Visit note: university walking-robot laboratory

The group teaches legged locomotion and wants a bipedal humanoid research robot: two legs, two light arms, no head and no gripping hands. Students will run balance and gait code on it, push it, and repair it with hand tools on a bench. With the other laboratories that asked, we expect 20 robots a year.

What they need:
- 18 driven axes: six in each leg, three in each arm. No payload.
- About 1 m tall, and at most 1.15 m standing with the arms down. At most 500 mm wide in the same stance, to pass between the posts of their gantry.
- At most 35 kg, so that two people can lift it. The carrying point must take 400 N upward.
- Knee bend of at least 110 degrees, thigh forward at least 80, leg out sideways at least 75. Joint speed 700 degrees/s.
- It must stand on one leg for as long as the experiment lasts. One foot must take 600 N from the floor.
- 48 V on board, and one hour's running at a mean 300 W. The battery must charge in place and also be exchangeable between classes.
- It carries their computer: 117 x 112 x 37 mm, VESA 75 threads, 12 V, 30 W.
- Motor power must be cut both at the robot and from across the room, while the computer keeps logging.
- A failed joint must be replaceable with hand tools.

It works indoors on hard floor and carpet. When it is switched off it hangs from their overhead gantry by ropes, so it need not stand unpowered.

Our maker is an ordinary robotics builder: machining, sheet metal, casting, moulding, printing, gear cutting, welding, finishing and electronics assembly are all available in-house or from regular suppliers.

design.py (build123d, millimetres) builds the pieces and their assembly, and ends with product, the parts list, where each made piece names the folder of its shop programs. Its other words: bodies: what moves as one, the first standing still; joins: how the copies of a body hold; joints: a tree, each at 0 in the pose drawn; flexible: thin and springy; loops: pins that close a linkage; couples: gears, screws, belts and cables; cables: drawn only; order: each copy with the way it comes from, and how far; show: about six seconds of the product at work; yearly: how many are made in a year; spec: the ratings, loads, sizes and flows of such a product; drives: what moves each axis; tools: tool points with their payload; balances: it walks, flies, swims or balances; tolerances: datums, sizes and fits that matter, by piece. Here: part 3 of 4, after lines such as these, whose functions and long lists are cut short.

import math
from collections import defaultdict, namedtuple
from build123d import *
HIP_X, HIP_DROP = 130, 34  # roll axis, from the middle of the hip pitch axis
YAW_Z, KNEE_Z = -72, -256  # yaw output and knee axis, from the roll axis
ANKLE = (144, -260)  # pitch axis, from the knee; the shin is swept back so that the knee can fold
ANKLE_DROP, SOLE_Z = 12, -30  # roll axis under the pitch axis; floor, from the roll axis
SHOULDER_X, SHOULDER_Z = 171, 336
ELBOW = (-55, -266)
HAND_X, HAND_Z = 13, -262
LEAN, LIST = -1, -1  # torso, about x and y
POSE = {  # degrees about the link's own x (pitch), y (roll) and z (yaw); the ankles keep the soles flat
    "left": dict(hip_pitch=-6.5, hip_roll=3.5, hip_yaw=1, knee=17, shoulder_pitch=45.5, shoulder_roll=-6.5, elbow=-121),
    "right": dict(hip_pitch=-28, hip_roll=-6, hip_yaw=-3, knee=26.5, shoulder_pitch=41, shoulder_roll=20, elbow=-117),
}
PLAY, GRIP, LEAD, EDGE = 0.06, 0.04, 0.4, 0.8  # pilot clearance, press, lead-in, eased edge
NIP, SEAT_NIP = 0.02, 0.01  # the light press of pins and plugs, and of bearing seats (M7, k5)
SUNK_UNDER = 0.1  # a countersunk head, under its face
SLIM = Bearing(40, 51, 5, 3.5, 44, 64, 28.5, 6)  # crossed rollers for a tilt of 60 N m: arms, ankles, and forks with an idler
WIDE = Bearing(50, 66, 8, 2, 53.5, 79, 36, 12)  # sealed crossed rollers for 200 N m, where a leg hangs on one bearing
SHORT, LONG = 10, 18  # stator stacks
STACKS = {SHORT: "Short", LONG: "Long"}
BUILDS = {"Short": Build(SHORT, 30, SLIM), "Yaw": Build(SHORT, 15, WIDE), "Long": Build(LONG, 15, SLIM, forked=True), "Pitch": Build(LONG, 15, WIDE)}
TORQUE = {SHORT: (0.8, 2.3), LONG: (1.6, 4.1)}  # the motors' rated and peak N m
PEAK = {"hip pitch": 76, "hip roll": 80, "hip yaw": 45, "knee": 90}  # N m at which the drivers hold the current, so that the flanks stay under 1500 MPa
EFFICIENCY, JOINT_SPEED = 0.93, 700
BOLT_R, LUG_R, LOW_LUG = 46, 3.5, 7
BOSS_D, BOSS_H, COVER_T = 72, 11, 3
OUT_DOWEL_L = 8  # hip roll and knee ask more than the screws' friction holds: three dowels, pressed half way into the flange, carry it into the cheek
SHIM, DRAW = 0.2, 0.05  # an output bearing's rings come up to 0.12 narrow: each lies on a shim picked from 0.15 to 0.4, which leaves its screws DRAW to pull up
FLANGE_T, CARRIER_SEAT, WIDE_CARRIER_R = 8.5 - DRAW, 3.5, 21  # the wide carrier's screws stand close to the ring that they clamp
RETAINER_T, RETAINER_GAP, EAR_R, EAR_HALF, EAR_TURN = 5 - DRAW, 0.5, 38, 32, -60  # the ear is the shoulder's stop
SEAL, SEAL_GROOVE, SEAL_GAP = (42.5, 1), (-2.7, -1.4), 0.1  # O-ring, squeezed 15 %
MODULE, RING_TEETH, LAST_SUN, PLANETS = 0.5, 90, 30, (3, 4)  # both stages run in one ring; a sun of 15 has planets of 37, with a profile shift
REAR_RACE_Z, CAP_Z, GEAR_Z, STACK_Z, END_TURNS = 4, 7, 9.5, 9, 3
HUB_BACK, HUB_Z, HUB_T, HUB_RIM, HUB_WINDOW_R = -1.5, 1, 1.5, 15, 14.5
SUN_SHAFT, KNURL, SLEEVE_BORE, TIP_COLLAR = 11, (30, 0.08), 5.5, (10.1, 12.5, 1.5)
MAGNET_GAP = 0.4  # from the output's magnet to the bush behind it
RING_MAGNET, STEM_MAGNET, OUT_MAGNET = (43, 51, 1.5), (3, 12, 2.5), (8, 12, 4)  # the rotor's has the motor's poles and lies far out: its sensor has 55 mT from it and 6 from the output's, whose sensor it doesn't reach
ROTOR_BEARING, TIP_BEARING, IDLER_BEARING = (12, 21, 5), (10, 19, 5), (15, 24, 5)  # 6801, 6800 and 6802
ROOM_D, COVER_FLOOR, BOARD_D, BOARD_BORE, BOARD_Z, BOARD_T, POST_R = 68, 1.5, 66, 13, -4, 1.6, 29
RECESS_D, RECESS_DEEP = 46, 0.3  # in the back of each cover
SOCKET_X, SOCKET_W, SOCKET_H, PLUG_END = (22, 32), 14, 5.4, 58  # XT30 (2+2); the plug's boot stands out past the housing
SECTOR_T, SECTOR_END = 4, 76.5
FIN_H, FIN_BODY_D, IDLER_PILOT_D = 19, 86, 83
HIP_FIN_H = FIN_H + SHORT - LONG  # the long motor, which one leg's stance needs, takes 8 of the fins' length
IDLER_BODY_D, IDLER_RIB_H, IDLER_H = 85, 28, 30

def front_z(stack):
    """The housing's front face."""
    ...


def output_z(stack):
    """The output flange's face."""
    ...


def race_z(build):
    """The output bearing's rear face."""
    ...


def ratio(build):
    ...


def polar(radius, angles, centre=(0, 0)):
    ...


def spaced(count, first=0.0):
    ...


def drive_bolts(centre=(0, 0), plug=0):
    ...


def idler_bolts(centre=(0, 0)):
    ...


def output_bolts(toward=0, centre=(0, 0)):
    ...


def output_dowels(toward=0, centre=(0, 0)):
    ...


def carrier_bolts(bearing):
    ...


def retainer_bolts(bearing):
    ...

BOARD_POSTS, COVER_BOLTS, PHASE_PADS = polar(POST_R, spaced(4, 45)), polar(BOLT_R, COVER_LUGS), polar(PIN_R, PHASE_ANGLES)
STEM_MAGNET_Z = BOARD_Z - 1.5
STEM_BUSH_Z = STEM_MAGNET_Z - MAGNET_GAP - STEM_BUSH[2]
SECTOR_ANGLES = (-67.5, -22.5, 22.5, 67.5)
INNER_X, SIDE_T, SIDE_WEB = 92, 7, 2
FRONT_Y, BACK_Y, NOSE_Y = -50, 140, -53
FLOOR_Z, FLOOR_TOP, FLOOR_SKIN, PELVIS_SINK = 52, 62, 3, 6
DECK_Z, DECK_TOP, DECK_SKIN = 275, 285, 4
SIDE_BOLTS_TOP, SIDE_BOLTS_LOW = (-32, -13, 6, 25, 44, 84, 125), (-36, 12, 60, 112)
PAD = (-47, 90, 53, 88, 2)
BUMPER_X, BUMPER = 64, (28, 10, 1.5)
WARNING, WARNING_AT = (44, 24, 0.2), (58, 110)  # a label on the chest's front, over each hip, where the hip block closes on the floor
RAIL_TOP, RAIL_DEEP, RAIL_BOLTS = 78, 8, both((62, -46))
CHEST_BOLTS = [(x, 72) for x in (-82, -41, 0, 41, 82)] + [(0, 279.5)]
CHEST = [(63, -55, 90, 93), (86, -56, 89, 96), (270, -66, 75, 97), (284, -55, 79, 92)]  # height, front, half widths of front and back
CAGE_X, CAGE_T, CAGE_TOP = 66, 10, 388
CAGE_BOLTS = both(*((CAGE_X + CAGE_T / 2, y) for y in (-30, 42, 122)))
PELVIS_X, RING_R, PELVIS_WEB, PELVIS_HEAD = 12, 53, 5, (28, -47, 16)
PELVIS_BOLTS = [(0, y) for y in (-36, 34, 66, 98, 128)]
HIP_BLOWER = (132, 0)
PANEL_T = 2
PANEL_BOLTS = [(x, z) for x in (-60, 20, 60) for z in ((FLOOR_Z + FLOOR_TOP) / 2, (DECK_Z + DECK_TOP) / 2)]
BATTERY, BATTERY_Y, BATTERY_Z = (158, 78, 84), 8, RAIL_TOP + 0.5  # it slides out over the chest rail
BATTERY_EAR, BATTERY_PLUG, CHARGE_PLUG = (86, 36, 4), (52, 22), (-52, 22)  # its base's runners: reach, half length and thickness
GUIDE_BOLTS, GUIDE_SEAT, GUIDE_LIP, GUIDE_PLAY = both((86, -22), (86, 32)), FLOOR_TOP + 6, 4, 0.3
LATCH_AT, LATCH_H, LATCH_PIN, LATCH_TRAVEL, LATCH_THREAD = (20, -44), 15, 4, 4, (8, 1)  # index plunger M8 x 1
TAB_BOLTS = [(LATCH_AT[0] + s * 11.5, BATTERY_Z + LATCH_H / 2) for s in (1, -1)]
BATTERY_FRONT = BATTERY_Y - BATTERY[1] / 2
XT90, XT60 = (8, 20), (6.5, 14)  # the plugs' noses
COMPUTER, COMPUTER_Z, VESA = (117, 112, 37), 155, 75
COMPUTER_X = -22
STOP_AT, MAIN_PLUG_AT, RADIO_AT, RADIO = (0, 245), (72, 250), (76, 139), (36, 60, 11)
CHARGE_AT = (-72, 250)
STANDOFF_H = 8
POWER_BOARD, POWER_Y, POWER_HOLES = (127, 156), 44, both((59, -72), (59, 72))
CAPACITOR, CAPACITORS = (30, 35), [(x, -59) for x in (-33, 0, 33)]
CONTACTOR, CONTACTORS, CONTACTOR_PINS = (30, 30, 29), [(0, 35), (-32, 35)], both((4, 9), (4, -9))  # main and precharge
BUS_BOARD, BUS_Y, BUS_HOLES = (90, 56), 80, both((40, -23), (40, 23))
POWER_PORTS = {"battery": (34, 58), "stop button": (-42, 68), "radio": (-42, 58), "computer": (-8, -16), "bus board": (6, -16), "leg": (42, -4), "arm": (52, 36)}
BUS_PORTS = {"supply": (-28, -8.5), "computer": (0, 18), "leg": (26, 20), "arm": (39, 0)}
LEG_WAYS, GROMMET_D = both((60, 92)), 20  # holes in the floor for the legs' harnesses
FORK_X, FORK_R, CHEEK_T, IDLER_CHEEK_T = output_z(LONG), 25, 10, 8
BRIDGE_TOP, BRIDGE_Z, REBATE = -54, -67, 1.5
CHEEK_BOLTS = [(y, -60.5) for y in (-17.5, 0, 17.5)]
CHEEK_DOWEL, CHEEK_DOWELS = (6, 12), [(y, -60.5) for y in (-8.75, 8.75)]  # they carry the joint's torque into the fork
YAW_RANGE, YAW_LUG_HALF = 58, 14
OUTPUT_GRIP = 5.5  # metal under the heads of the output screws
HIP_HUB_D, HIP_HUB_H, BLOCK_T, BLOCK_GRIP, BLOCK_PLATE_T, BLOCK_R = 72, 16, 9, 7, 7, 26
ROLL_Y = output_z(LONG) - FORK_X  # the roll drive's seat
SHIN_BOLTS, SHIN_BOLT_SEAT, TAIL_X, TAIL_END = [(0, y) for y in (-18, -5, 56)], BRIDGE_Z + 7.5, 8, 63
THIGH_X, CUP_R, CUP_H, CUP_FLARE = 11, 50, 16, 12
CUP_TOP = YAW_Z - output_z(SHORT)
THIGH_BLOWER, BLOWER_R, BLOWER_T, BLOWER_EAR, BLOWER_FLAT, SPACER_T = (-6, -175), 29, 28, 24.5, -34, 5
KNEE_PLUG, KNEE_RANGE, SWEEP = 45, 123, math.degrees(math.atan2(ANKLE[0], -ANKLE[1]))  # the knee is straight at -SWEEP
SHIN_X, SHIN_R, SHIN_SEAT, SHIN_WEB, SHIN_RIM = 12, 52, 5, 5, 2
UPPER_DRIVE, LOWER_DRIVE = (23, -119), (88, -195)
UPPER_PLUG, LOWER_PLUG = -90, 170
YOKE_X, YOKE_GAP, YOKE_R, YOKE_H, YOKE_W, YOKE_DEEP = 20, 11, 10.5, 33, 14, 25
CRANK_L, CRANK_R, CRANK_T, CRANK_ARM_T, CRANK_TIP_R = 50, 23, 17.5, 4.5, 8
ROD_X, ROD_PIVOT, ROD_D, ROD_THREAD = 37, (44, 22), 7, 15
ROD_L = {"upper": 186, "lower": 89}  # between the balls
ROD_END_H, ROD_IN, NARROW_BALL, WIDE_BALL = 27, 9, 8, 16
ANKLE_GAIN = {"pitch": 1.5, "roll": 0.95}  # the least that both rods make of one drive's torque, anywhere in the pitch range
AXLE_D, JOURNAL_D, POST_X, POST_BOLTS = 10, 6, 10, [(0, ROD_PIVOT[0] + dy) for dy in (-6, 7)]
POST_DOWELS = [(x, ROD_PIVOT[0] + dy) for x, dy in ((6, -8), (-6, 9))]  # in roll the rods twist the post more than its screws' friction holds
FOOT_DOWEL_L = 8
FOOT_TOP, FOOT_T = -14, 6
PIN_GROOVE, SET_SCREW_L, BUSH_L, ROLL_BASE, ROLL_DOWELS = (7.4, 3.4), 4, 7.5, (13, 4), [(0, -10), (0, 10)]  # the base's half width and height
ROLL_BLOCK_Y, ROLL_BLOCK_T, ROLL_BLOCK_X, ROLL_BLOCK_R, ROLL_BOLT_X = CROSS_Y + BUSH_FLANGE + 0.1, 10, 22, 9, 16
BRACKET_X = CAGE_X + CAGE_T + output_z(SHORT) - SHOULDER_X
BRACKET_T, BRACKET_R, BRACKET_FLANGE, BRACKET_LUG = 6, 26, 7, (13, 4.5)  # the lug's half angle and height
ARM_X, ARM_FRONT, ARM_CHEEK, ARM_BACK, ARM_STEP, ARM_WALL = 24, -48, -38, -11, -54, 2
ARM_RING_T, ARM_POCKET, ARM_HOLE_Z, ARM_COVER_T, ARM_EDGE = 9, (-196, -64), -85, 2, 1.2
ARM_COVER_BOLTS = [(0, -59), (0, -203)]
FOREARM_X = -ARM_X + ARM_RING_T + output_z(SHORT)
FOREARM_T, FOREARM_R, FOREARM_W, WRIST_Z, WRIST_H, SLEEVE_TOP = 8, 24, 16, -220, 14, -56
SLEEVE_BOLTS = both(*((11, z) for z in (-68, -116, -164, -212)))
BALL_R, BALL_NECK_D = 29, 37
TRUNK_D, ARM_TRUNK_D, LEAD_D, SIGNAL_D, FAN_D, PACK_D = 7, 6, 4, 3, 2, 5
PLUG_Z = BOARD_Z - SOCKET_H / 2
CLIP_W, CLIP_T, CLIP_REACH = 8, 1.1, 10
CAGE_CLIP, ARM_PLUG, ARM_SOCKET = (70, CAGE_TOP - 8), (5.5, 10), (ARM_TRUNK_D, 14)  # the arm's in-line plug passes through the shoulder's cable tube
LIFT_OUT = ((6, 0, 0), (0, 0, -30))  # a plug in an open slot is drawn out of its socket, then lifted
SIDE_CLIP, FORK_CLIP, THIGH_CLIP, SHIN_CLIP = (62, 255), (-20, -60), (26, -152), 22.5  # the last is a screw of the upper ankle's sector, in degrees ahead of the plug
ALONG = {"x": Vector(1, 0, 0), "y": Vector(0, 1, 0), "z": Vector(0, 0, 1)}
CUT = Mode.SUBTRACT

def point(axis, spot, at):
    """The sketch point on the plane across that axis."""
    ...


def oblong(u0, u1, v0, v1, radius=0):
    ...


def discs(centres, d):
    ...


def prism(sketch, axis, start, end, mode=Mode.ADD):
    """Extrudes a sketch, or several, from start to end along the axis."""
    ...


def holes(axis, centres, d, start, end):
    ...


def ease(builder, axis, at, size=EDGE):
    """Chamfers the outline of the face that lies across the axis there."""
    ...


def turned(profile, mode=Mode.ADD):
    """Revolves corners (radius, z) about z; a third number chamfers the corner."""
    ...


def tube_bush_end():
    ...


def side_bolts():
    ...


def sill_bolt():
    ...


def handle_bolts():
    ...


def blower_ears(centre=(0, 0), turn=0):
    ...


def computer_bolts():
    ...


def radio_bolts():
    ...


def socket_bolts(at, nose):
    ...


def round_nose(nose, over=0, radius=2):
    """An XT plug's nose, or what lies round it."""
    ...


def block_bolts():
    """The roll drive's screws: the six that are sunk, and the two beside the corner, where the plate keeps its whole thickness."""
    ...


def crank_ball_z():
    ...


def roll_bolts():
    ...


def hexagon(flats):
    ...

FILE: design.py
def make_hand_ball():
    """z = 0 bears on the forearm's end."""
    centre = HAND_Z - WRIST_Z
    with BuildPart() as ball:
        with Locations((0, 0, centre)):
            Sphere(BALL_R)
        turned([(0, 12), (3, 12, 0.5), (3, 0), (BALL_NECK_D / 2, 0, 1.5), (BALL_NECK_D / 2, -8), (BALL_NECK_D / 2 + 3, -11), (BALL_NECK_D / 2 + 3, -15), (BALL_NECK_D / 2 + 1, -17), (BALL_NECK_D / 2 + 1, centre), (0, centre)])
        for tilt, first in ((135, 0), (85, 30)):  # knobs
            with Locations([Pos(0, 0, centre) * Rot(0, 0, a) * Rot(0, tilt, 0) * Pos(0, 0, BALL_R - 5) for a in spaced(6, first + 10)]):
                Sphere(6.8)
    return ball.part


def case(size, bolts, thread):
    """A boxed unit that stands on z = 0, with tapped holes underneath."""
    with BuildPart() as box:
        prism(oblong(-size[0] / 2, size[0] / 2, -size[1] / 2, size[1] / 2, 5), "z", 0, size[2])
        ease(box, "z", size[2], 1.5)
        holes("z", bolts, thread, 0, 8)
    return box.part


def make_battery():
    """It runs in the guides on the edges of its base. It is swapped from the front, or charged in place through the rear panel."""
    reach, half, thick = BATTERY_EAR
    top = BATTERY_Z + BATTERY[2]
    with BuildPart() as pack:
        prism(oblong(-BATTERY[0] / 2, BATTERY[0] / 2, BATTERY_FRONT, BATTERY_FRONT + BATTERY[1], 5), "z", BATTERY_Z, top)
        ease(pack, "z", top, 1.5)
        prism(oblong(-reach, reach, BATTERY_Y - half, BATTERY_Y + half, 3), "z", BATTERY_Z, BATTERY_Z + thick)
        holes("y", TAB_BOLTS, 4, BATTERY_FRONT, BATTERY_FRONT + 8)
        prism([round_nose(XT90).moved(Pos(*BATTERY_PLUG)), round_nose(XT60).moved(Pos(*CHARGE_PLUG))], "z", top - 10, top, CUT)  # its load and charge sockets
    return pack.part


def make_latch_body():
    """z = 0 is under its hexagon."""
    with BuildPart() as body:
        turned([(0, -LATCH_H), (LATCH_THREAD[0] / 2, -LATCH_H, 0.6), (LATCH_THREAD[0] / 2, 0), (0, 0)])
        prism(hexagon(10), "z", 0, 5)
        holes("z", [(0, 0)], LATCH_PIN + PLAY, -LATCH_H, 5)
    return body.part


def make_latch_pin():
    tip = -LATCH_H - LATCH_TRAVEL
    with BuildPart() as pin:
        turned([(0, tip), (LATCH_PIN / 2, tip, 0.3), (LATCH_PIN / 2, 5.3), (5.5, 5.3), (5.5, 11), (9, 15), (9, 18), (5, 22.3), (0, 22.3)])
    return pin.part


def arm_plug_nose(over=0):
    """Keyed by a flat."""
    return discs([(0, 0)], 4.4 + over)[0] & oblong(-3, 1.8 + over / 2, -3, 3)


def make_arm_socket():
    """z = 0 is its mouth."""
    with BuildPart() as socket:
        prism(discs([(0, 0)], ARM_SOCKET[0]), "z", -ARM_SOCKET[1], 0)
        prism(arm_plug_nose(), "z", -5, 0, CUT)
    return socket.part


def make_arm_plug():
    d, length = ARM_PLUG
    with BuildPart() as plug:
        turned([(0, 0), (d / 2, 0), (d / 2, length, 0.5), (0, length)])
        prism(arm_plug_nose(NIP), "z", -4.5, 0)
    return plug.part


def make_capacitor():
    d, high = CAPACITOR
    with BuildPart() as can:
        turned([(0, 0), (d / 2, 0), (d / 2, 3), (d / 2 - 0.8, 4), (d / 2, 5), (d / 2, high, 1), (d / 2 - 3, high), (d / 2 - 3, high - 0.4), (0, high - 0.4)])
    return can.part


def make_contactor():
    with BuildPart() as box:
        prism(round_nose(CONTACTOR[:2]), "z", 0, CONTACTOR[2])
    return box.part

def panel_socket(nose):
    """Its flange lies on the outside of the panel, at z = 0."""
    with BuildPart() as socket:
        prism(round_nose((nose[0], nose[1] + 14), 4, 3), "z", 0, 5)
        prism(round_nose(nose, 1.2, 1), "z", -14, 0)
        prism(round_nose(nose), "z", -5, 5, CUT)
        holes("z", socket_bolts((0, 0), nose), 3, 0, 5)
    return socket.part


def cable_plug(nose):
    with BuildPart() as plug:
        prism(round_nose((nose[0], nose[1] + NIP)), "z", -4.5, 5)
        prism(round_nose(nose, 1.2), "z", 5, 20)
    return plug.part


def make_warning_label():
    wide, high, thick = WARNING
    with BuildPart() as label:
        prism(oblong(-wide / 2, wide / 2, -high / 2, high / 2, 2), "z", 0, thick)
    return label.part


def make_stop_body():
    with BuildPart() as body:
        turned([(0, -28), (7.9, -28), (7.9, -9.5), (8, -9.5), (8, 0), (10, 0), (10, 5, 1), (6.6, 5), (6.6, 0), (0, 0)])
    return body.part


def make_stop_head():
    with BuildPart() as head:
        turned([(0, 4.2), (6.55, 4.2), (6.55, 13), (15, 13, 1), (15, 27, 5), (0, 27)])
    return head.part


# ---------------------------------------------------------------- where everything goes

X, Y, Z = ALONG["x"], ALONG["y"], ALONG["z"]
places, bodies, sockets, side_clips, arm_sockets = defaultdict(list), defaultdict(list), {}, {}, {}
joins, joints, loops, couples, drives, order, tools, cables = [], [], [], [], [], [], [], []


class Link:
    """A body and its frame. With hand -1, what is placed on it is mirrored to the right side."""

    def __init__(self, body, frame, hand=1):
        self.body, self.frame, self.hand = body, frame, hand

    def way(self, direction):
        return self.at(direction) - self.frame.position

    def at(self, spot):
        x, y, z = spot
        return (self.frame * Pos(self.hand * x, y, z)).position

    def place(self, origin=(0, 0, 0), up=Z, toward=None):
        toward = toward or (Y if abs(Vector(up).X) > 0.9 else X)
        return Location(Plane(origin=self.at(origin), x_dir=self.way(toward), z_dir=self.way(up)))

    def on(self, body, origin, up, toward):
        """A frame of that body, found on this link."""
        return Link(body, self.place(origin, up, toward))


def numbers(vector):
    return [round(v, 5) for v in vector]


def add_copy(name, body, place):
    places[name].append(place)
    bodies[body].append(f"{name}-{len(places[name])}")
    return bodies[body][-1]


def step(steps, copies, link=None, way=Z, travel=30):
    steps.append({"put": list(copies), **({"from": numbers(link.way(way)), "travel": travel} if steps else {})})


def put(steps, name, link, way=Z, travel=30, place=None):
    """One copy, in the link's own frame unless placed."""
    copy = add_copy(name, link.body, place or link.frame)
    step(steps, [copy], link, way, travel)
    return copy


def group(name, steps):
    order.append({"group": name, "steps": steps})
    return ["@" + name]


def screws(steps, size, link, axis, spots, seat, way, kind="Screw"):
    """Screws whose heads bear at seat, and look along the axis (way 1) or against it. In metal they take medium threadlocker."""
    up = ALONG[axis] * way
    step(steps, [add_copy(f"{kind} {size}", link.body, link.place(point(axis, p, seat), up)) for p in spots], link, up, float(size.split("x")[1]) + 15)


def hinge(name, parent, child, at, axis, limits=None, kind="hinge"):
    joints.append({"name": name, "type": kind, "on": parent, "moves": child, "at": numbers(at), "axis": numbers(axis), **({"range": limits} if limits else {})})


def fit_gears(steps, kind, seat, out, rotor, case):
    """Sun, ring and planets go in from the front, one after the other, and the front bearing's shoulder after them. The rotor is pressed on from behind, while a post can still back the sun's tip."""
    build = BUILDS[kind]
    rear, tip = (seat.place((0, 0, z)) for z in (REAR_RACE_Z, output_z(build.stack) - FLANGE_T))
    outer, inner = add_copy("Rotor bearing outer ring", seat.body, rear), add_copy("Rotor bearing inner ring", rotor.body, rear)
    step(steps, [outer, inner], seat, Z, 45)
    sun, annulus, planets = (put(steps, f"{kind} {part}", link, Z, 50) for part, link in (("sun shaft", rotor), ("ring gear", seat), ("planet set", out)))
    if build.sun == LAST_SUN:
        put(steps, "Tip collar", rotor, Z, 15, tip * Pos(0, 0, -TIP_COLLAR[2]))
        journal = sun
    else:
        journal = put(steps, "Tip sleeve", rotor, Z, 15, tip)
        joins.append([sun, journal, "press"])
    spinning = []
    hub = put(spinning, "Rotor hub", rotor)
    magnets = put(spinning, f"{STACKS[build.stack]} magnet ring", rotor, Z, 15)
    poles = put(spinning, "Rotor encoder ring", rotor, -Z, 8, seat.place((0, 0, HUB_Z - RING_MAGNET[2])))
    step(steps, group(rotor.body, spinning), seat, -Z, 35)
    front = add_copy("Tip bearing inner ring", rotor.body, tip)
    step(steps, [add_copy("Tip bearing outer ring", out.body, tip), front], seat, Z, 15)
    put(steps, "Wave washer", out, Z, 10, tip * Pos(0, 0, TIP_BEARING[2]))
    joins.extend([*pair, "press"] for pair in ((sun, inner), (sun, hub), (journal, front)))
    joins.extend([*pair, "glue"] for pair in ((outer, case), (annulus, case), (magnets, hub), (poles, hub)))  # retaining compound for 180 C
    return sun, planets, magnets


def fit_output(steps, name, build, seat, out, case, planets, pieces, ear):
    """Screws clamp both rings of the output bearing on their shims: the carrier's the inner one, the retainer's the outer one."""
    face, wide, turning = output_z(build.stack), "Wide" if build.bearing is WIDE else "Output", []
    for part, link in (("inner", out), ("outer", seat)):
        put(steps, f"{wide} {part} shim", link, Z, 20, seat.place((0, 0, race_z(build) - SHIM)))
    flange_copy = put(turning, pieces["flange"], out, place=out.place((0, 0, face)))
    if build.forked:
        pins = [add_copy("Output dowel", out.body, out.place((*p, face - OUT_DOWEL_L / 2))) for p in output_dowels()]
        step(turning, pins, out, Z, 10)
        joins.extend([pin, flange_copy, "press"] for pin in pins)
    if build.bearing is SLIM:
        put(turning, "Output seal", out, Z, 8, out.place((0, 0, face + sum(SEAL_GROOVE) / 2)))
    outer, inner = (add_copy(f"{wide} bearing {part} ring", link.body, seat.place((0, 0, race_z(build)))) for part, link in (("outer", seat), ("inner", out)))
    step(turning, [outer, inner], seat, -Z, 15)
    step(steps, group(name + " output", turning), seat, Z, 20)
    screws(steps, "M3x8", out, "z", carrier_bolts(build.bearing), face - CARRIER_SEAT, 1)
    put(steps, pieces["retainer"], seat, Z, 15, seat.frame * Pos(0, 0, face - RETAINER_GAP) * Rot(0, 0, ear))
    screws(steps, "M2.5x10", seat, "z", retainer_bolts(build.bearing), face - RETAINER_GAP - SUNK_UNDER, 1, "Sunk screw")
    joins.extend([*pair, "press"] for pair in ((outer, case), (inner, flange_copy), (planets, flange_copy)))


def fit_cover(steps, name, seat, piece, coils, hollow, shielded):
    """Cover and board plug on to the stator's terminals, so no lead lies in the drive."""
    back, wired, top = [], [], BOARD_Z + BOARD_T
    cover = put(back, piece, seat)
    bush = put(back, "Tube bush", seat, -Z, 12, seat.place((0, 0, -BOSS_H), -Z, X)) if hollow else put(back, "Stem bush", seat, Z, 15, seat.place((0, 0, STEM_BUSH_Z)))
    joins.append([bush, cover, "press"])
    if shielded:
        joins.append([put(back, "Encoder shield", seat, -Z, 10, seat.place((0, 0, RECESS_DEEP - BOSS_H), -Z, X)), cover, "glue"])  # epoxy for 120 C
    pcb = put(wired, "Driver board", seat, place=seat.place((0, 0, top), -Z, X))
    socket = put(wired, "Drive socket", seat, -Z, 10)
    phases = [add_copy("Phase socket", seat.body, seat.place((*p, top))) for p in PHASE_PADS]
    step(wired, phases, seat, Z, 10)
    step(back, group(name + " board", wired), seat, Z, 20)
    screws(back, "M2.5x6", seat, "z", BOARD_POSTS, top, 1)
    step(steps, group(name + " cover", back), seat, -Z, 20)
    screws(steps, "M2.5x8", seat, "z", COVER_BOLTS, SUNK_UNDER, -1, "Sunk screw")
    joins.extend([[copy, pcb, "solder"] for copy in (socket, *phases)] + [[coils, copy, "press"] for copy in phases])
    return socket


def fit_drive(name, kind, seat, out, ear=0, shielded=False, **other):
    """Builds a drive aside, as a closed unit. seat is its frame on the link that it is screwed to, out the same frame turned with the link that it drives."""
    build, steps, rotor = BUILDS[kind], [], Link(name + " rotor", seat.frame)
    wide, size = build.bearing is WIDE, STACKS[build.stack]
    pieces = {"housing": f"{kind} housing", "flange": "Wide flange" if wide else "Output flange", "retainer": "Wide retainer" if wide else "Retainer", "cover": "Drive cover", **other}
    case = put(steps, pieces["housing"], seat)
    sun, planets, magnets = fit_gears(steps, kind, seat, out, rotor, case)
    fit_output(steps, name, build, seat, out, case, planets, pieces, ear)
    coils = put(steps, f"{size} stator", seat, -Z, 35)  # the housing's bore guides it over the rotor, which already runs on both bearings
    hollow, encoder = pieces["flange"] == "Hollow flange", []
    stem = put(encoder, "Cable tube" if hollow else f"{size} encoder stem", out)
    magnet = put(encoder, "Output encoder ring" if hollow else "Stem magnet", out, -Z, 15, out.place((0, 0, tube_bush_end() + MAGNET_GAP if hollow else STEM_MAGNET_Z)))
    step(steps, group(name + " encoder", encoder), out, -Z, 55)  # it unscrews again, to open the gearbox
    joins.extend([[coils, case, "glue"], [magnet, stem, "glue"]])
    sockets[name] = seat, fit_cover(steps, name, seat, pieces["cover"], coils, hollow, shielded)
    hinge(rotor.body, seat.body, rotor.body, seat.at((0, 0, 0)), seat.way(Z))
    return {"unit": group(name + " drive", steps), "stack": build.stack, "ratio": ratio(build), "seat": seat, "out": out, "rotor": rotor.body, "motor": [coils, magnets], "gears": [sun, planets]}


def gear(drive, joint):
    """Couples a drive's rotor to the hinge of its output."""
    axis = next(Vector(j["axis"]) * (1 if j["moves"] == drive["out"].body else -1) for j in joints if j["name"] == joint)
    couples.append({"follows": drive["rotor"], "drive": joint, "ratio": drive["ratio"] * round(axis.dot(drive["seat"].way(Z))), "between": drive["gears"], "unit": True})


def rate(drive, joint, gain=1.0, **more):
    rated, peak = (math.floor(t * drive["ratio"] * EFFICIENCY * gain) for t in TORQUE[drive["stack"]])
    peak = min(peak, PEAK.get(joint.split(" ", 1)[1], peak))
    drives.append({"joint": joint, "by": drive["motor"], "rated": rated, "peak": peak, "speed": JOINT_SPEED, "brake": False, **more})


def driven(name, parent, child, axis, limits, angle, drive=None):
    """A main axis. Its limits count from where the two links' frames line up, and are listed from the pose."""
    hinge(name, parent.body, child.body, child.frame.position, Link("", child.frame).way(axis), [round(a - angle, 1) for a in sorted(limits)])
    if drive:
        gear(drive, name)
        rate(drive, name)


def bolt_down(steps, drive, size, rise=0, angles=None):
    """Screws through a drive's ribs; rise is what lies on its front."""
    screws(steps, size, drive["seat"], "z", polar(BOLT_R, angles or spaced(8, 22.5)), front_z(drive["stack"]) + rise, 1)


def bolt_on(steps, drive, size="M4x12", grip=OUTPUT_GRIP):
    screws(steps, size, drive["out"], "z", output_bolts(), output_z(drive["stack"]) + grip, 1)


def bolt_from_behind(steps, drive, grip):
    """Screws through the link and the cover, into a housing's tapped ribs."""
    screws(steps, "M3x16", drive["seat"], "z", drive_bolts(), -grip, -1)


def fit_sector(steps, drive, piece, toward, kept=None):
    """kept is the angle of a hole whose screw comes with a cable clip."""
    seat = drive["seat"]
    put(steps, piece, seat, Z, 15, seat.frame * Pos(0, 0, front_z(SHORT)) * Rot(0, 0, toward))
    bolt_down(steps, drive, "M3x12", SECTOR_T, [toward + a for a in SECTOR_ANGLES if toward + a != kept])


def fit_idler(steps, back):
    """The idler housing, on the frame of the face that it is screwed to."""
    idler = put(steps, "Idler housing", back, Z, 10)
    screws(steps, "M3x35", back, "z", idler_bolts(), IDLER_RIB_H, 1)
    return idler


def fit_fork(steps, fork_copy, yoke, stub_body):
    """Presses in the idler bearing and the cheek's dowels, and returns the bearing's inner ring."""
    place = yoke.place((-FORK_X - IDLER_CHEEK_T, 0, 0), X)
    outer, inner = add_copy("Idler bearing outer ring", yoke.body, place), add_copy("Idler bearing inner ring", stub_body, place)
    step(steps, [outer, inner], yoke, -X, 12)
    pins = [add_copy("Cheek dowel", yoke.body, yoke.place((FORK_X + REBATE - CHEEK_DOWEL[1] / 2 - 0.5, *p), X)) for p in CHEEK_DOWELS]
    step(steps, pins, yoke, X, 15)
    joins.extend([copy, fork_copy, "press"] for copy in (outer, *pins))
    return inner


def close_fork(steps, yoke, drive):
    put(steps, "Cheek", yoke, X, 15)
    bolt_on(steps, drive)
    screws(steps, "M4x12", yoke, "x", CHEEK_BOLTS, FORK_X + OUTPUT_GRIP, 1)


def leg_frames(torso, side, knee):
    """Hip block, hip fork, thigh, shin, ankle cross and foot, with the ankle's two angles that set the sole flat."""
    pose, hand = POSE[side], 1 if side == "left" else -1
    block = torso * Pos(hand * HIP_X, 0, 0) * Rot(pose["hip_pitch"], 0, 0)
    yoke = block * Pos(0, 0, -HIP_DROP) * Rot(0, pose["hip_roll"], 0)
    thigh = yoke * Rot(0, 0, pose["hip_yaw"])
    shin = thigh * Pos(0, 0, KNEE_Z) * Rot(knee, 0, 0)
    plumb = [Link("", shin).way(axis).Z for axis in (X, Y, Z)]
    pitch, roll = math.degrees(math.atan2(-plumb[1], plumb[2])), math.degrees(math.asin(plumb[0]))
    cross = shin * Pos(0, *ANKLE) * Rot(pitch, 0, 0)
    return block, yoke, thigh, shin, cross, cross * Pos(0, 0, -ANKLE_DROP) * Rot(0, roll, 0), pitch, roll


def stance():
    """The torso's frame and both knees' angles, with both soles on the floor. The robot faces -x."""
    torso = Rot(0, 0, -90) * Rot(0, LIST, 0) * Rot(LEAN, 0, 0)
    torso = Pos(0, 0, -SOLE_Z - leg_frames(torso, "left", POSE["left"]["knee"])[5].position.Z) * torso
    knee = POSE["right"]["knee"]
    for _ in range(8):
        gap, further = (leg_frames(torso, "right", k)[5].position.Z + SOLE_Z for k in (knee, knee + 0.1))
        knee -= 0.1 * gap / (further - gap)
    return torso, {"left": POSE["left"]["knee"], "right": knee}


def fit_board(steps, name, torso, y, z, bolts):
    spots = [(u, y + v) for u, v in bolts]
    step(steps, [add_copy("Standoff", torso.body, torso.place((*p, z))) for p in spots], torso, Z, 15)
    pcb = put(steps, name, torso, Z, 110, torso.place((0, y, z + STANDOFF_H)))
    screws(steps, "M3x6", torso, "z", spots, z + STANDOFF_H + BOARD_T, 1)
    return pcb


def fit_battery(steps, torso):
    """The pack slides into the finished torso. To swap it: chest cover off, both plugs out, lift the latch's knob and pull."""
    loaded, latch = [], torso.place((*LATCH_AT, BATTERY_Z + LATCH_H))
    pack = put(loaded, "Battery", torso)
    put(loaded, "Battery tab", torso, -Y, 10)
    screws(loaded, "M4x12", torso, "y", TAB_BOLTS, BATTERY_FRONT - OUTPUT_GRIP, -1)
    step(steps, group("battery", loaded), torso, -Y, 110)
    plunger = [add_copy("Battery latch body", torso.body, latch), add_copy("Battery latch pin", "battery latch", latch)]
    step(steps, plunger, torso, Z, 25)
    hinge("battery latch", torso.body, "battery latch", latch.position, torso.way(Z), [0, LATCH_TRAVEL], "slide")
    joints[-1]["holds_by"] = plunger
    for name, spot in (("Battery plug", BATTERY_PLUG), ("Charge plug", CHARGE_PLUG)):  # held by their sprung contacts
        joins.append([put(steps, name, torso, Z, 15, torso.place((*spot, BATTERY_Z + BATTERY[2] - 5))), pack, "press"])


def build_torso(torso, arms):
    """Returns the steps, and the shoulder pitch drives."""
    steps, cage, panel, shoulders = [], [], [], {}
    sides = {side: Link(torso.body, torso.frame, hand) for side, hand in (("left", 1), ("right", -1))}
    floor = put(steps, "Floor", torso)
    for spot in LEG_WAYS:
        joins.append([put(steps, "Grommet", torso, Z, 15, torso.place((*spot, FLOOR_TOP))), floor, "snap"])
    put(steps, "Pelvis", torso, -Z, 10)
    screws(steps, "M5x14", torso, "z", PELVIS_BOLTS, FLOOR_TOP - PELVIS_SINK, 1)
    put(steps, "Chest rail", torso, Z, 10)
    screws(steps, "M3x20", torso, "z", RAIL_BOLTS, FLOOR_TOP + 12, 1)
    for side in sides:
        put(steps, f"{side.title()} battery guide", torso, Z, 10)
    screws(steps, "M3x12", torso, "z", GUIDE_BOLTS, GUIDE_SEAT, 1)
    fit_board(steps, "Bus board", torso, BUS_Y, FLOOR_TOP, BUS_HOLES)

    put(cage, "Deck", torso)
    power = fit_board(cage, "Power board", torso, POWER_Y, DECK_TOP, POWER_HOLES)
    for name, spots in (("Bus capacitor", CAPACITORS), ("Contactor", CONTACTORS)):
        parts = [add_copy(name, torso.body, torso.place((x, POWER_Y + y, DECK_TOP + STANDOFF_H + BOARD_T))) for x, y in spots]
        step(cage, parts, torso, Z, 10)
        joins.extend([part, power, "solder"] for part in parts)
    for side, link in sides.items():
        wall = []
        put(wall, f"{side.title()} cage plate", torso)
        seat = link.on(torso.body, (CAGE_X + CAGE_T, 0, SHOULDER_Z), X, Y)
        out = arms[side].on(arms[side].body, (CAGE_X + CAGE_T - SHOULDER_X, 0, 0), X, -Y)
        shoulders[side] = fit_drive(f"{side} shoulder pitch", "Short", seat, out, EAR_TURN * link.hand, housing="Smooth housing", flange="Hollow flange", retainer="Shoulder retainer", cover="Bright drive cover")
        step(wall, shoulders[side]["unit"], link, X, 20)
        bolt_from_behind(wall, shoulders[side], CAGE_T - 3.2)
        _, loop, _ = clipped(wall, "Arm", link, (CAGE_X, *CAGE_CLIP), -X, -Z, -Y)
        mouth = link.on(torso.body, loop - Y * ARM_SOCKET[1] / 2, -Y, Z)
        arm_sockets[side] = mouth, put(wall, "Arm socket", mouth, Z, 15)
        joins.append([arm_sockets[side][1], f"Arm cable clip-{len(places['Arm cable clip'])}", "clamp"])
        step(cage, group(f"{side} cage wall", wall), link, X, 40)
        screws(cage, "M4x12", link, "z", CAGE_BOLTS[::2], DECK_TOP - DECK_SKIN, -1)
    put(cage, "Sill", torso, -Y, 25)
    put(cage, "Handle", torso, Y, 40)
    for link in sides.values():
        screws(cage, "M4x12", link, "x", [sill_bolt(), *handle_bolts()], CAGE_X + CAGE_T - 4.2, 1)

    plates = {}
    for side, link in sides.items():
        wall = []
        plates[side] = put(wall, f"{side.title()} side plate", torso)
        side_clips[side] = clipped(wall, "Leg", link, (INNER_X, *SIDE_CLIP), -X, -Z, Y)
        step(steps, group(f"{side} side wall", wall), link, X, 25)
        screws(steps, "M4x12", link, "x", side_bolts()[len(SIDE_BOLTS_TOP):], INNER_X + SIDE_T - 4.2, 1)
    step(steps, group("shoulder cage", cage), torso, Z, 40)
    for side, link in sides.items():
        screws(steps, "M4x12", link, "x", side_bolts()[: len(SIDE_BOLTS_TOP)], INNER_X + SIDE_T - 4.2, 1)
        pad = torso.place((link.hand * (INNER_X + SIDE_T) - PAD[4] * (link.hand < 0), 0, 0), X, Y)
        joins.append([put(steps, "Side pad", link, X, 10, pad), plates[side], "glue"])
        joins.append([put(steps, "Bumper", link, -Y, 10, link.place((BUMPER_X, NOSE_Y, (FLOOR_Z + FLOOR_TOP) / 2), -Y)), floor, "glue"])

    outside = BACK_Y + PANEL_T
    put(panel, "Rear panel", torso)
    put(panel, "Computer", torso, -Y, 10, torso.place((COMPUTER_X, BACK_Y, COMPUTER_Z), -Y))
    screws(panel, "M4x8", torso, "y", computer_bolts(), outside, 1)
    put(panel, "Stop radio", torso, Y, 10, torso.place(point("y", RADIO_AT, outside), Y))
    screws(panel, "M3x8", torso, "y", radio_bolts(), BACK_Y, -1)
    for name, spot, nose in (("Main socket", MAIN_PLUG_AT, XT90), ("Charge socket", CHARGE_AT, XT60)):
        put(panel, name, torso, Y, 25, torso.place(point("y", spot, outside), Y))
        screws(panel, "M3x6", torso, "y", socket_bolts(spot, nose), BACK_Y, -1)
    button = torso.place(point("y", STOP_AT, outside), Y)
    step(panel, [add_copy("Stop button body", torso.body, button), add_copy("Stop button head", "stop button", button)], torso, Y, 40)
    put(panel, "Stop button nut", torso, -Y, 35, button * Pos(0, 0, -PANEL_T - 4))
    hinge("stop button", torso.body, "stop button", button.position, torso.way(-Y), [0, 4], "slide")  # it latches, and is turned to let go
    joints[-1]["holds_by"] = ["Stop button body-1", "Stop button head-1"]
    step(steps, group("back", panel), torso, Y, 50)
    screws(steps, "M3x8", torso, "y", PANEL_BOLTS, outside, 1)
    joins.append([put(steps, "Main plug", torso, Y, 20, places["Main socket"][0]), "Main socket-1", "press"])  # held by its sprung contacts
    fit_battery(steps, torso)
    chest = put(steps, "Chest cover", torso, -Y, 60)
    screws(steps, "M3x8", torso, "y", CHEST_BOLTS, FRONT_Y - 3, -1, "Button screw")
    (low, low_y, *_), (high, high_y, *_) = CHEST[1:3]
    label_x, label_z = WARNING_AT
    label_y, square = low_y + (high_y - low_y) * (label_z - low) / (high - low), Vector(0, low - high, high_y - low_y).normalized()  # the chest's front leans
    for link in sides.values():
        joins.append([put(steps, "Warning label", link, -Y, 10, torso.place((link.hand * label_x, label_y, label_z), square)), chest, "glue"])

    for hand in (1, -1):  # the right blower is the left one turned over, so both blow forward
        blower = Link(torso.body, torso.place((hand * PELVIS_WEB, *HIP_BLOWER), X * hand, -Z * hand))
        put(steps, "Blower", blower, Z, 15)
        screws(steps, "M3x35", blower, "z", blower_ears(), BLOWER_T, 1)
    return steps, shoulders


def crank_pin(centre, pivot, length):
    """Where a crank's ball must stand, behind its drive, for the rod to reach the foot's pivot. All in the shin's frame."""
    span = math.sqrt(length**2 - (abs(pivot.X) - ROD_X) ** 2)
    far = math.hypot(pivot.Y - centre[0], pivot.Z - centre[1])
    toward = math.degrees(math.atan2(pivot.Z - centre[1], pivot.Y - centre[0]))
    return polar(CRANK_L, [toward + math.degrees(math.acos((CRANK_L**2 + far**2 - span**2) / (2 * CRANK_L * far)))], centre)[0]


def build_foot(side, foot, cross):
    steps = []
    plate = put(steps, "Foot plate", foot)
    post_pins = [add_copy("Foot dowel", foot.body, foot.place((*p, FOOT_TOP - FOOT_DOWEL_L / 2))) for p in POST_DOWELS]
    step(steps, post_pins, foot, Z, 12)
    post = put(steps, "Rod post", foot, Z, 10)
    screws(steps, "M5x16", foot, "z", POST_BOLTS, FOOT_TOP - FOOT_T, -1, "Button screw")
    joins.append([put(steps, "Rod axle", foot, X, 50, foot.place((0, *ROD_PIVOT), X)), post, "press"])
    joins.append([put(steps, "Sole", foot, -Z, 10), plate, "glue"])
    pins, pillow = [add_copy("Foot dowel", foot.body, foot.place((*p, FOOT_TOP - FOOT_T + 1))) for p in ROLL_DOWELS], []
    step(steps, pins, foot, Z, 12)
    joins.extend([pin, plate, "press"] for pin in post_pins + pins)
    block = put(pillow, "Roll block", foot)
    for s in (1, -1):
        joins.append([put(pillow, "Ankle bush", foot, Y * s, 12, foot.place((0, -s * ROLL_BLOCK_Y, 0), Y * s)), block, "press"])
    step(steps, group(f"{side} roll block", pillow), foot, Z, 10)
    screws(steps, "M4x12", foot, "z", roll_bolts(), FOOT_TOP + 6.5, 1)
    put(steps, "Ankle cross", cross, Z, 35)
    put(steps, "Roll pin", cross, -Y, 65, cross.place((0, 0, -ANKLE_DROP), Y))
    put(steps, "Set screw", cross, X, 10, cross.place((PIN_GROOVE[0] / 2 + SET_SCREW_L, 0, -ANKLE_DROP), X))
    return group(f"{side} foot", steps)


def build_shin(side, thigh, shin, cross, foot, pitch, roll):
    steps, handed = [], Link(shin.body, shin.frame, 1 if side == "left" else -1)
    plate = put(steps, f"{side.title()} shin", shin)
    for s in (1, -1):
        joins.append([put(steps, "Ankle bush", shin, X * -s, 9, shin.place((s * YOKE_GAP, *ANKLE), X * -s)), plate, "press"])
    step(steps, build_foot(side, foot, cross), cross, -Z, 40)
    put(steps, "Pitch pin", cross, X, 50, cross.place((0, 0, 0), X))
    put(steps, "Set screw", cross, -Y, 10, cross.place((0, -PIN_GROOVE[0] / 2 - SET_SCREW_L, 0), -Y))
    driven(f"{side} ankle pitch", shin, cross, X, (SWEEP - 50, SWEEP + 20), pitch)
    driven(f"{side} ankle roll", cross, foot, Y, (-25, 25), roll)
    for which, s, centre, plug, axis, other in (("lower", 1, LOWER_DRIVE, LOWER_PLUG, "roll", "pitch"), ("upper", -1, UPPER_DRIVE, UPPER_PLUG, "pitch", "roll")):
        name, out = f"{side} {which}", s * handed.hand
        pivot = foot.at((out * ROD_X, *ROD_PIVOT))
        pin = crank_pin(centre, (shin.frame.inverse() * Pos(pivot)).position, ROD_L[which])
        origin = (-s * SHIN_SEAT, *centre)
        seat = handed.on(shin.body, origin, X * s, Vector(0, *polar(1, [plug])[0]))
        crank = handed.on(name + " crank", origin, X * s, Vector(0, pin[0] - centre[0], pin[1] - centre[1]))
        drive = fit_drive(name + " ankle", "Short", seat, crank)
        step(steps, drive["unit"], seat, Z, 30)
        bolt_from_behind(steps, drive, SHIN_WEB)
        fit_sector(steps, drive, "Ankle sector", out * (-90 if which == "upper" else 45), SHIN_CLIP * handed.hand if which == "upper" else None)

        ball_z = output_z(SHORT) + crank_ball_z()
        top = crank.at((CRANK_L, 0, ball_z))
        line = (top - pivot).normalized()
        across = (shin.way(X) - line * shin.way(X).dot(line)).normalized()
        rod, link = Link(name + " rod", Location(Plane(origin=pivot, x_dir=across.cross(line), z_dir=line))), []
        put(link, "Long rod" if which == "upper" else "Short rod", rod, place=rod.place((0, 0, ROD_END_H - ROD_IN)))
        ends = (("Wide", "Wide lock nut", 6, 0, -Z, Link(foot.body, foot.place((out * ROD_X, *ROD_PIVOT), Z, Y))), ("Narrow", "Lock nut", 5, ROD_L[which], Z, Link(crank.body, crank.place((CRANK_L, 0, ball_z), Y, X))))
        for kind, lock, size, z, up, holder in ends:
            eye = rod.place((0, 0, z), up)
            put(link, lock, rod, up, 20, eye * Pos(0, 0, -ROD_END_H - size / 2))
            step(link, [add_copy(f"{kind} rod end", rod.body, eye), add_copy(f"{kind} rod end ball", holder.body, holder.frame)], rod, up, 20)
        screws(link, "M5x25", crank, "z", [(CRANK_L, 0)], ball_z - NARROW_BALL / 2, -1, "Button screw")
        axle = foot.on(foot.body, (out * (ROD_X + WIDE_BALL / 2), *ROD_PIVOT), X * out, Y)
        step(steps, group(name + " rod", link), axle, Z, 35)
        put(steps, "Crank", crank, Z, 25, crank.place((0, 0, output_z(SHORT))))
        bolt_on(steps, drive)
        for stud in (axle, crank.on(crank.body, (CRANK_L, 0, output_z(SHORT) + CRANK_T), Z, X)):
            for piece, rise in (("Crank washer", 0), ("Crank nut", 1)):
                put(steps, piece, stud, Z, 14, stud.place((0, 0, rise)))
        hinge(crank.body, shin.body, crank.body, crank.frame.position, shin.way(X))
        hinge(rod.body, crank.body, rod.body, top, line, kind="ball")
        loops.append({"type": "ball", "between": [rod.body, foot.body], "at": numbers(pivot), "axis": numbers(line)})
        gear(drive, crank.body)
        rate(drive, f"{side} ankle {axis}", ANKLE_GAIN[axis], **{"with": f"{side} ankle {other}"})  # both motors drive both axes; each is listed under one
    yoke = put(steps, "Knee fork", shin, Z, 10)
    screws(steps, "M5x16", shin, "z", SHIN_BOLTS, SHIN_BOLT_SEAT, 1)
    return steps, fit_fork(steps, yoke, shin, thigh.body)


def build_leg(steps, torso, side, knee_angle):
    hand, pose = 1 if side == "left" else -1, POSE[side]
    *frames, pitch, roll = leg_frames(torso.frame, side, knee_angle)
    block, yoke, thigh, shin, cross, foot = (Link(f"{side} {name}", frame) for name, frame in zip(("hip block", "hip fork", "thigh", "shin", "ankle cross", "foot"), frames))
    block.hand = hand
    hip = Link(yoke.body, yoke.frame * Rot(0, 0, -90))  # the hip's fork looks forward

    hip_pitch = fit_drive(f"{side} hip pitch", "Pitch", Link(torso.body, torso.frame, hand).on(torso.body, (PELVIS_X, 0, 0), X, Y), block.on(block.body, (PELVIS_X - HIP_X, 0, 0), X, -Z), shielded=True, retainer="Black wide retainer")
    step(steps, hip_pitch["unit"], hip_pitch["seat"], Z, 80)
    bolt_down(steps, hip_pitch, "M3x45")
    hub, spacer = Link(block.body, hip_pitch["out"].place((0, 0, output_z(LONG)))), []
    hub_copy, pins = put(spacer, "Hip hub", hub), [add_copy("Hub dowel", block.body, hub.place((*p, 3.2))) for p in output_dowels()]
    step(spacer, pins, hub, Z, 20)
    joins.extend([pin, hub_copy, "press"] for pin in pins)
    step(steps, group(f"{side} hip hub", spacer), block, X, 60)
    put(steps, f"{side.title()} hip block", block, X, 50)
    bolt_on(steps, hip_pitch, "M4x30", HIP_HUB_H + BLOCK_GRIP)
    driven(f"{side} hip pitch", torso, block, X, (-95, 95), pose["hip_pitch"], hip_pitch)  # enough for the splits; past 88 backward, the controller rolls the leg out to clear the side plate's tab

    hip_roll = fit_drive(f"{side} hip roll", "Long", block.on(block.body, (0, ROLL_Y, -HIP_DROP), -Y, Z), yoke.on(yoke.body, (0, ROLL_Y, 0), -Y, -Z))
    step(steps, hip_roll["unit"], block, Y, 80)
    put(steps, "Hip finned ring", hip_roll["seat"], -Z, 50)
    for size, spots, deep in zip(("M3x45", "M3x50"), block_bolts(), (3, 0)):
        screws(steps, size, block, "y", spots, ROLL_Y - front_z(LONG) - BLOCK_PLATE_T + deep, -1)
    hip_idler = fit_idler(steps, hip_roll["seat"].on(block.body, (0, 0, -HIP_FIN_H), -Z, X))
    driven(f"{side} hip roll", block, yoke, Y, (21 * hand, -88 * hand), pose["hip_roll"], hip_roll)

    leg = []
    put(leg, "Thigh", thigh)
    plug = Vector(0, *polar(1, [KNEE_PLUG])[0])
    knee = fit_drive(f"{side} knee", "Long", thigh.on(thigh.body, (0, 0, KNEE_Z), X, plug), shin.on(shin.body, (0, 0, 0), X, -Z))
    step(leg, knee["unit"], thigh, X, 35)
    bolt_down(leg, knee, "M3x45")
    knee_idler = fit_idler(leg, thigh.on(thigh.body, (-THIGH_X, 0, KNEE_Z), -X, plug))
    for s in (1, -1):
        put(leg, "Blower spacer", thigh, X * s, 45, thigh.place((THIGH_X if s > 0 else -THIGH_X - SPACER_T, *THIGH_BLOWER), X, Y))
        blower = thigh.on(thigh.body, (THIGH_X + SPACER_T if s > 0 else -THIGH_X - SPACER_T - BLOWER_T, *THIGH_BLOWER), X, Y)
        put(leg, "Blower", blower, Z * s, 40)
        screws(leg, "M3x40", blower, "z", blower_ears(), BLOWER_T if s > 0 else 0, s)
    hip_yaw = fit_drive(f"{side} hip yaw", "Yaw", thigh.on(thigh.body, (0, 0, CUP_TOP), Z, Y), hip.on(yoke.body, (0, 0, CUP_TOP), Z, X))
    step(leg, hip_yaw["unit"], thigh, Z, 20)
    put(leg, "Clamp ring", thigh, Z, 20, hip_yaw["seat"].place((0, 0, front_z(SHORT))))
    bolt_down(leg, hip_yaw, "M3x40", SECTOR_T)
    fork_copy = put(leg, "Hip fork", hip, Z, 10)
    bolt_on(leg, hip_yaw)
    joins.append([fit_fork(leg, fork_copy, hip, block.body), hip_idler, "press"])
    driven(f"{side} hip yaw", yoke, thigh, Z, (-YAW_RANGE, YAW_RANGE), pose["hip_yaw"], hip_yaw)
    driven(f"{side} knee", thigh, shin, X, (-SWEEP, KNEE_RANGE - SWEEP), knee_angle, knee)

    lower, race = build_shin(side, thigh, shin, cross, foot, pitch, roll)
    joins.append([race, knee_idler, "press"])
    step(leg, group(f"{side} shin", lower), shin, -X, 120)
    close_fork(leg, shin, knee)
    step(steps, group(f"{side} leg", leg), hip, -X, 130)
    close_fork(steps, hip, hip_roll)
    leg_harness(steps, side, *(Link(link.body, link.frame, hand) for link in (torso, block, yoke, thigh, shin)))


def arm_frames(torso, side):
    pose, hand = POSE[side], 1 if side == "left" else -1
    bracket = torso * Pos(hand * SHOULDER_X, 0, SHOULDER_Z) * Rot(pose["shoulder_pitch"], 0, 0)
    upper = bracket * Rot(0, pose["shoulder_roll"], 0)
    frames = {"shoulder bracket": bracket, "upper arm": upper, "forearm": upper * Pos(0, *ELBOW) * Rot(pose["elbow"], 0, 0)}
    return [Link(f"{side} {name}", frame, hand) for name, frame in frames.items()]

def build_arm(steps, torso, side, shoulder_pitch):
    (bracket, upper, fore), pose = arm_frames(torso.frame, side), POSE[side]
    hand, seat_y, seat_x = bracket.hand, ARM_CHEEK + output_z(SHORT), ARM_RING_T - ARM_X
    put(steps, "Shoulder bracket", bracket, X, 20, bracket.frame * Rot(0, 90 - 90 * hand, 0))
    bolt_on(steps, shoulder_pitch, grip=BRACKET_T)
    driven(f"{side} shoulder pitch", torso, bracket, X, (-180, 70), pose["shoulder_pitch"], shoulder_pitch)
    mouth, socket = arm_sockets[side]  # the arm's lead is threaded inward, plug first, before the roll drive covers the bracket's bore
    joins.append([put(steps, "Arm plug", mouth, Z, 10), socket, "press"])  # held by its latch

    roll = fit_drive(f"{side} shoulder roll", "Short", bracket.on(bracket.body, (0, seat_y, 0), -Y, Z), upper.on(upper.body, (0, seat_y, 0), -Y, -Z))
    step(steps, roll["unit"], bracket, Y, 80)
    bolt_down(steps, roll, "M3x12", BRACKET_FLANGE - 3.2, [90 * hand + a for a in SECTOR_ANGLES])
    put(steps, "Finned ring", roll["seat"], -Z, 40)
    screws(steps, "M3x30", roll["seat"], "z", drive_bolts()[::2], -FIN_H, -1)
    driven(f"{side} shoulder roll", bracket, upper, Y, (0, -120 * hand), pose["shoulder_roll"], roll)

    arm, lower = [], []
    put(arm, f"{side.title()} upper arm", upper)
    put(arm, "Arm cover", upper, Y, 10)
    screws(arm, "M3x8", upper, "y", ARM_COVER_BOLTS, ARM_BACK + ARM_COVER_T, 1, "Button screw")
    elbow = fit_drive(f"{side} elbow", "Short", upper.on(upper.body, (seat_x, *ELBOW), X, Z), fore.on(fore.body, (seat_x, 0, 0), X, -Z))
    step(arm, elbow["unit"], upper, X, 55)
    bolt_from_behind(arm, elbow, ARM_RING_T - 3.2)
    fit_sector(arm, elbow, "Elbow sector", -90 * hand)
    turned_over = Link(fore.body, fore.frame * Rot(0, 0, 90 - 90 * hand))
    put(lower, "Forearm", turned_over)
    put(lower, "Forearm sleeve", turned_over, -X, 25)
    screws(lower, "M2.5x12", turned_over, "x", SLEEVE_BOLTS, FOREARM_X - 6, -1)
    put(lower, "Hand ball", turned_over, -Z, 20, turned_over.place((HAND_X, 0, WRIST_Z)))
    step(arm, group(f"{side} forearm", lower), fore, X, 50)
    bolt_on(arm, elbow, grip=4)
    driven(f"{side} elbow", upper, fore, X, (-130, 0), pose["elbow"], elbow)
    step(steps, group(f"{side} arm", arm), upper, -Y, 60)
    bolt_on(steps, roll)
    tools.append({"on": f"Hand ball-{len(places['Hand ball'])}", "at": numbers(fore.at((HAND_X, 0, HAND_Z))), "payload_kg": 0})
    arm_harness(steps, side, Link(torso.body, torso.frame, hand), bracket, upper)


def lay_out():
    frame, knees = stance()
    torso = Link("torso", frame)
    steps, shoulders = build_torso(torso, {side: arm_frames(frame, side)[0] for side in POSE})
    for side in POSE:
        build_leg(steps, torso, side, knees[side])
    for side in POSE:
        build_arm(steps, torso, side, shoulders[side])
    torso_harness(torso)
    order.extend(steps)


# ---------------------------------------------------------------- the harness


def lay(d, *stations, finish="black rubber"):
    """A cable through (link, spot, way), or (link, spot) where it runs on smoothly. Returns its stations, for the leads that share its wrap."""
    spots, through = [link.at(spot) for link, spot, *_ in stations], []
    for k, (link, _, *way) in enumerate(stations):
        heading = link.way(way[0]) if way else (spots[k] - spots[k - 1]).normalized() + (spots[k + 1] - spots[k]).normalized()
        through.append([link.body, numbers(spots[k]), numbers(heading.normalized())])
    cables.append({"d": d, "finish": finish, "through": through})
    return [(Link(body, Location()), spot, way) for body, spot, way in through]


def plug_of(steps, drive, side, *path):
    """Pushes a drive's plug home, last of all, and returns the station where the cable enters its boot from that side. path leads out from the socket."""
    (seat, socket), side = sockets[drive], Vector(side)
    plug = add_copy("Drive plug", seat.body, seat.frame)
    steps.append({"put": [plug], "path": [numbers(seat.way(move)) for move in path or [X * 30]]})
    joins.append([plug, socket, "press"])  # held by its sprung contacts, and pulled out by its boot
    return seat, Vector(PLUG_END - 4 + 4 * side.X, side.Y * SOCKET_W / 2, PLUG_Z + side.Z * SOCKET_H / 2), -side


def clipped(steps, limb, link, spot, up, toward, way, size="M3x8", kind="Button screw"):
    """Screws a cable clip on the link, with its loop toward that side, and returns the station in the loop."""
    up, toward, d = Vector(up), Vector(toward).normalized(), TRUNK_D if limb == "Leg" else ARM_TRUNK_D
    clip = link.on(link.body, spot, up, toward)
    put(steps, f"{limb} cable clip", clip, Z, 12)
    screws(steps, size, clip, "z", [(0, 0)], 2 * CLIP_T, 1, kind)
    return link, Vector(spot) + toward * CLIP_REACH + up * (d / 2 + CLIP_T), way


def power_port(name, above=False):
    x, y = POWER_PORTS[name]
    return x, POWER_Y + y, DECK_TOP + STANDOFF_H + (BOARD_T + 7 if above else -7)


def bus_port(name):
    x, y = BUS_PORTS[name]
    return x, BUS_Y + y, FLOOR_TOP + STANDOFF_H + BOARD_T + 7


def leg_harness(steps, side, torso, block, yoke, thigh, shin):
    (x, y), (fan_y, fan_z) = LEG_WAYS[0], THIGH_BLOWER
    on_idler = clipped(steps, "Leg", block, (0, ROLL_Y + HIP_FIN_H + IDLER_RIB_H, BOLT_R - HIP_DROP), Y, Z, X)
    to_axis = -point("y", FORK_CLIP, 0).normalized()  # set inward, this clip leaves the roll loop a bend of 3.5 diameters with the leg right out
    on_fork = clipped(steps, "Leg", yoke, point("y", FORK_CLIP, FORK_X + IDLER_CHEEK_T), Y, to_axis, to_axis.cross(Y))
    on_thigh = clipped(steps, "Leg", thigh, (-THIGH_X, *THIGH_CLIP), -X, Y, -Z)
    u, v = polar(1, [UPPER_PLUG - SHIN_CLIP])[0]
    on_shin = clipped(steps, "Leg", shin, (SHIN_SEAT - front_z(SHORT) - SECTOR_T, UPPER_DRIVE[0] + BOLT_R * u, UPPER_DRIVE[1] + BOLT_R * v), -X, (0, u, v), (0, -v, u), "M3x12", "Screw")
    to_floor = [(torso, power_port("leg"), -Z), (torso, (54, 31, 256)), (torso, (76, 38, 245)), side_clips[side], (torso, (85, 90, 228)), (torso, (x + 2, y, 110), -Z), (torso, (x + 2, y, FLOOR_Z), -Z)]
    pitch_loop = [(torso, (x + 2, y + 12, 6)), (torso, (71, 96, -10)), (torso, (86, 77, -14)), (block, (-22, 50, 20)), on_idler]
    roll_loop = [(block, (28, 48, 9)), (block, (40, 56, -29)), (yoke, (27, 57, -42)), on_fork]
    if side == "left":
        yaw_loop = [(yoke, (-34, 52, -48)), (yoke, (-47, 38, -49)), (yoke, (-50, -10, -58)), (yoke, (-66, -40, -62)), (thigh, (-86, -66, -98), -Z), (thigh, (-66, -44, -134)), (thigh, (-42, 0, -135))]
    else:
        yaw_loop = [(yoke, (-34, 52, -48)), (yoke, (-54, 34, -52)), (thigh, (-66, -14, -98)), (thigh, (-48, -10, -131))]
    knee_loop = [(thigh, (-22, 34, -190)), (thigh, (-53, 24, -216)), (shin, (-61, 8, 2)), (shin, (-60, 0, -56)), (shin, (-50, -10, -100)), (shin, (-35, -19, -144))]
    trunk = lay(TRUNK_D, *to_floor, *pitch_loop, *roll_loop, *yaw_loop, (thigh, (-21, 29, -136)), on_thigh, *knee_loop, on_shin)
    last = lay(LEAD_D, *trunk, plug_of(steps, f"{side} lower ankle", -Z, *LIFT_OUT))
    floor, idler, thigh_clip = len(to_floor), len(to_floor + pitch_loop), len(trunk) - len(knee_loop) - 1
    signal = lay(LEAD_D, (torso, bus_port("leg"), Z), (torso, (41, 100, 120), X), (torso, (x - 4, y, 78), -Z), (torso, (x - 4, y, FLOOR_Z), -Z), *last[floor:])
    lay(LEAD_D, *trunk[:floor], (torso, (50, 94, 24)), (torso, (24, 88, 6)), plug_of(steps, f"{side} hip pitch", X, X * 34, Z * 30))
    lay(LEAD_D, *trunk[:idler], (block, (24, 24, 20), -Y), plug_of(steps, f"{side} hip roll", Y * -block.hand), finish="red plastic")
    lay(LEAD_D, *trunk[:thigh_clip], (thigh, (-7, 53, -171), (0.3, 1, 0)), (thigh, (0, 71, -150), Z), plug_of(steps, f"{side} hip yaw", -Z))
    lay(LEAD_D, *trunk[:thigh_clip], (thigh, (-12, 48, -186)), plug_of(steps, f"{side} knee", X))
    lay(LEAD_D, *trunk, (shin, (-14, 21, -176)), plug_of(steps, f"{side} upper ankle", Z, *LIFT_OUT), finish="red plastic")
    lay(FAN_D, *signal[:4], (torso, (48, 104, 40)), (torso, (30, 124, 44)), (torso, (19, HIP_BLOWER[0], -BLOWER_FLAT if side == "left" else BLOWER_R), (-0.5, 0.3, -1)))
    to_blowers = signal[: thigh_clip - floor + 4]
    lay(FAN_D, *to_blowers, (thigh, (-20, 35, -170)), (thigh, (-22, fan_y + BLOWER_R, fan_z), -Y), finish="red plastic")
    lay(FAN_D, *to_blowers, (thigh, (-8, 39, -172)), (thigh, (12, 39, fan_z)), (thigh, (22, fan_y + BLOWER_R, fan_z), -Y), finish="red plastic")


def arm_harness(steps, side, torso, bracket, upper):
    """One lead runs from the in-line plug along the shoulder's axis, through the hollow drive, so pitch only twists it. It branches at the clip on the fins. A wrap guards the roll loop."""
    top, (u, v), bend, mouth = ARM_FRONT - 1.2, idler_bolts()[1], 3 * LEAD_D, arm_sockets[side][0]
    on_fins = clipped(steps, "Arm", bracket, (u, ARM_CHEEK + output_z(SHORT) + FIN_H, v), Y, (u, 0, v), (v, 0, -u))
    between_heads = Vector(0, *polar(1, [60])[0])
    to_fins = [(mouth, (0, 0, ARM_PLUG[1]), Z), (torso, (49, 37, 360)), (torso, (34, 17, 343)), (torso, (52, 0, SHOULDER_Z), X), (bracket, (BRACKET_X - 3, 0, 0), X),
               (bracket, X * (BRACKET_X - 3 + bend) + between_heads * bend, between_heads), on_fins]
    if side == "left":
        roll_loop = [(bracket, (-24, 10, 52)), (bracket, (-21, -14, 53)), (bracket, (-46, -40, 39)), (upper, (-44, -52, 14)), (upper, (-8, -54, -14))]
    else:
        roll_loop = [(bracket, (-22, 8, 54)), (bracket, (-9, -14, 56)), (upper, (4, -44, 45)), (upper, (0, -55, 8))]
    wrap = lay(ARM_TRUNK_D, on_fins, *roll_loop, (upper, (0, top, -38), -Z), (upper, (0, top, ARM_HOLE_Z + 9), -Z))
    lay(LEAD_D, *to_fins, *wrap[1:], (upper, (0, -39, -97)), (upper, (-6, -28, -130)), (upper, (-23, -31, -166)), (upper, (-29, -46, -186)), plug_of(steps, f"{side} elbow", X, *LIFT_OUT))
    feed = lay(LEAD_D, (torso, power_port("arm", True), Z), (torso, (55, 93, 332)), (torso, (59, 99, 356)), (mouth, (0, 0, -ARM_SOCKET[1]), Z))
    lay(SIGNAL_D, (torso, bus_port("arm"), Z), (torso, (46, 84, 200)), (torso, (48, 125.5, DECK_Z), Z), (torso, (48, 125.5, 298), Z), *feed[2:])
    lay(LEAD_D, feed[0], (torso, (52, 61, 331)), plug_of(steps, f"{side} shoulder pitch", -Z, *LIFT_OUT))
    lay(LEAD_D, on_fins, plug_of(steps, f"{side} shoulder roll", Y * bracket.hand))


def torso_harness(torso):
    (px, py), pack, (x, z), (bx, by, bz) = BATTERY_PLUG, BATTERY_Z + BATTERY[2] + 15, MAIN_PLUG_AT, power_port("battery")
    inside, outside = BACK_Y + PANEL_T - 14, BACK_Y + PANEL_T + 20
    lay(PACK_D, (torso, (px, py + 5.5, pack), Z), (torso, (62, 66, 226)), (torso, (x, inside, z - 5.5), Y), finish="red plastic")
    lay(PACK_D, (torso, (x, outside, z - 5.5), Y), (torso, (x, outside + 42, z + 4)), (torso, (x, outside + 58, z + 24)), (torso, (x, outside + 40, z + 37)), (torso, (x, outside + 21, z + 18)), (torso, (x, outside, z + 5.5), -Y), finish="red plastic")
    lay(PACK_D, (torso, (x, inside, z + 5.5), -Y), (torso, (58, 106, z + 3)), (torso, (bx - 3.6, by, bz - 10), Z), (torso, (bx - 3.6, by, bz - 3), Z), finish="red plastic")
    lay(PACK_D, (torso, (px, py - 5.5, pack), Z), (torso, (bx + 3.6, by - 34, 234)), (torso, (bx + 3.6, by, bz - 3), Z))
    lay(PACK_D, (torso, (*CHARGE_PLUG, pack), Z), (torso, (-62, 66, 226)), (torso, (CHARGE_AT[0], inside, CHARGE_AT[1]), Y))
    lay(SIGNAL_D, (torso, (STOP_AT[0], BACK_Y + PANEL_T - 28, STOP_AT[1]), -Y), (torso, (-22, 97, 252)), (torso, power_port("stop button"), Z))
    lay(SIGNAL_D, (torso, (RADIO_AT[0], BACK_Y + PANEL_T, RADIO_AT[1]), -Y), (torso, (72, 110, 165)), (torso, (20, 86, 225)), (torso, power_port("radio"), Z))
    lay(LEAD_D, (torso, power_port("computer"), -Z), (torso, (COMPUTER_X, 80, 245)), (torso, (COMPUTER_X, BACK_Y - 28, COMPUTER_Z + COMPUTER[1] / 2), -Z))
    lay(SIGNAL_D, (torso, power_port("bus board"), -Z), (torso, (-16, 60, 170)), (torso, bus_port("supply"), -Z))
    lay(SIGNAL_D, (torso, bus_port("computer"), Z), (torso, (0, 88, 108), Z), (torso, (0, BACK_Y - COMPUTER[2], 124), Y))
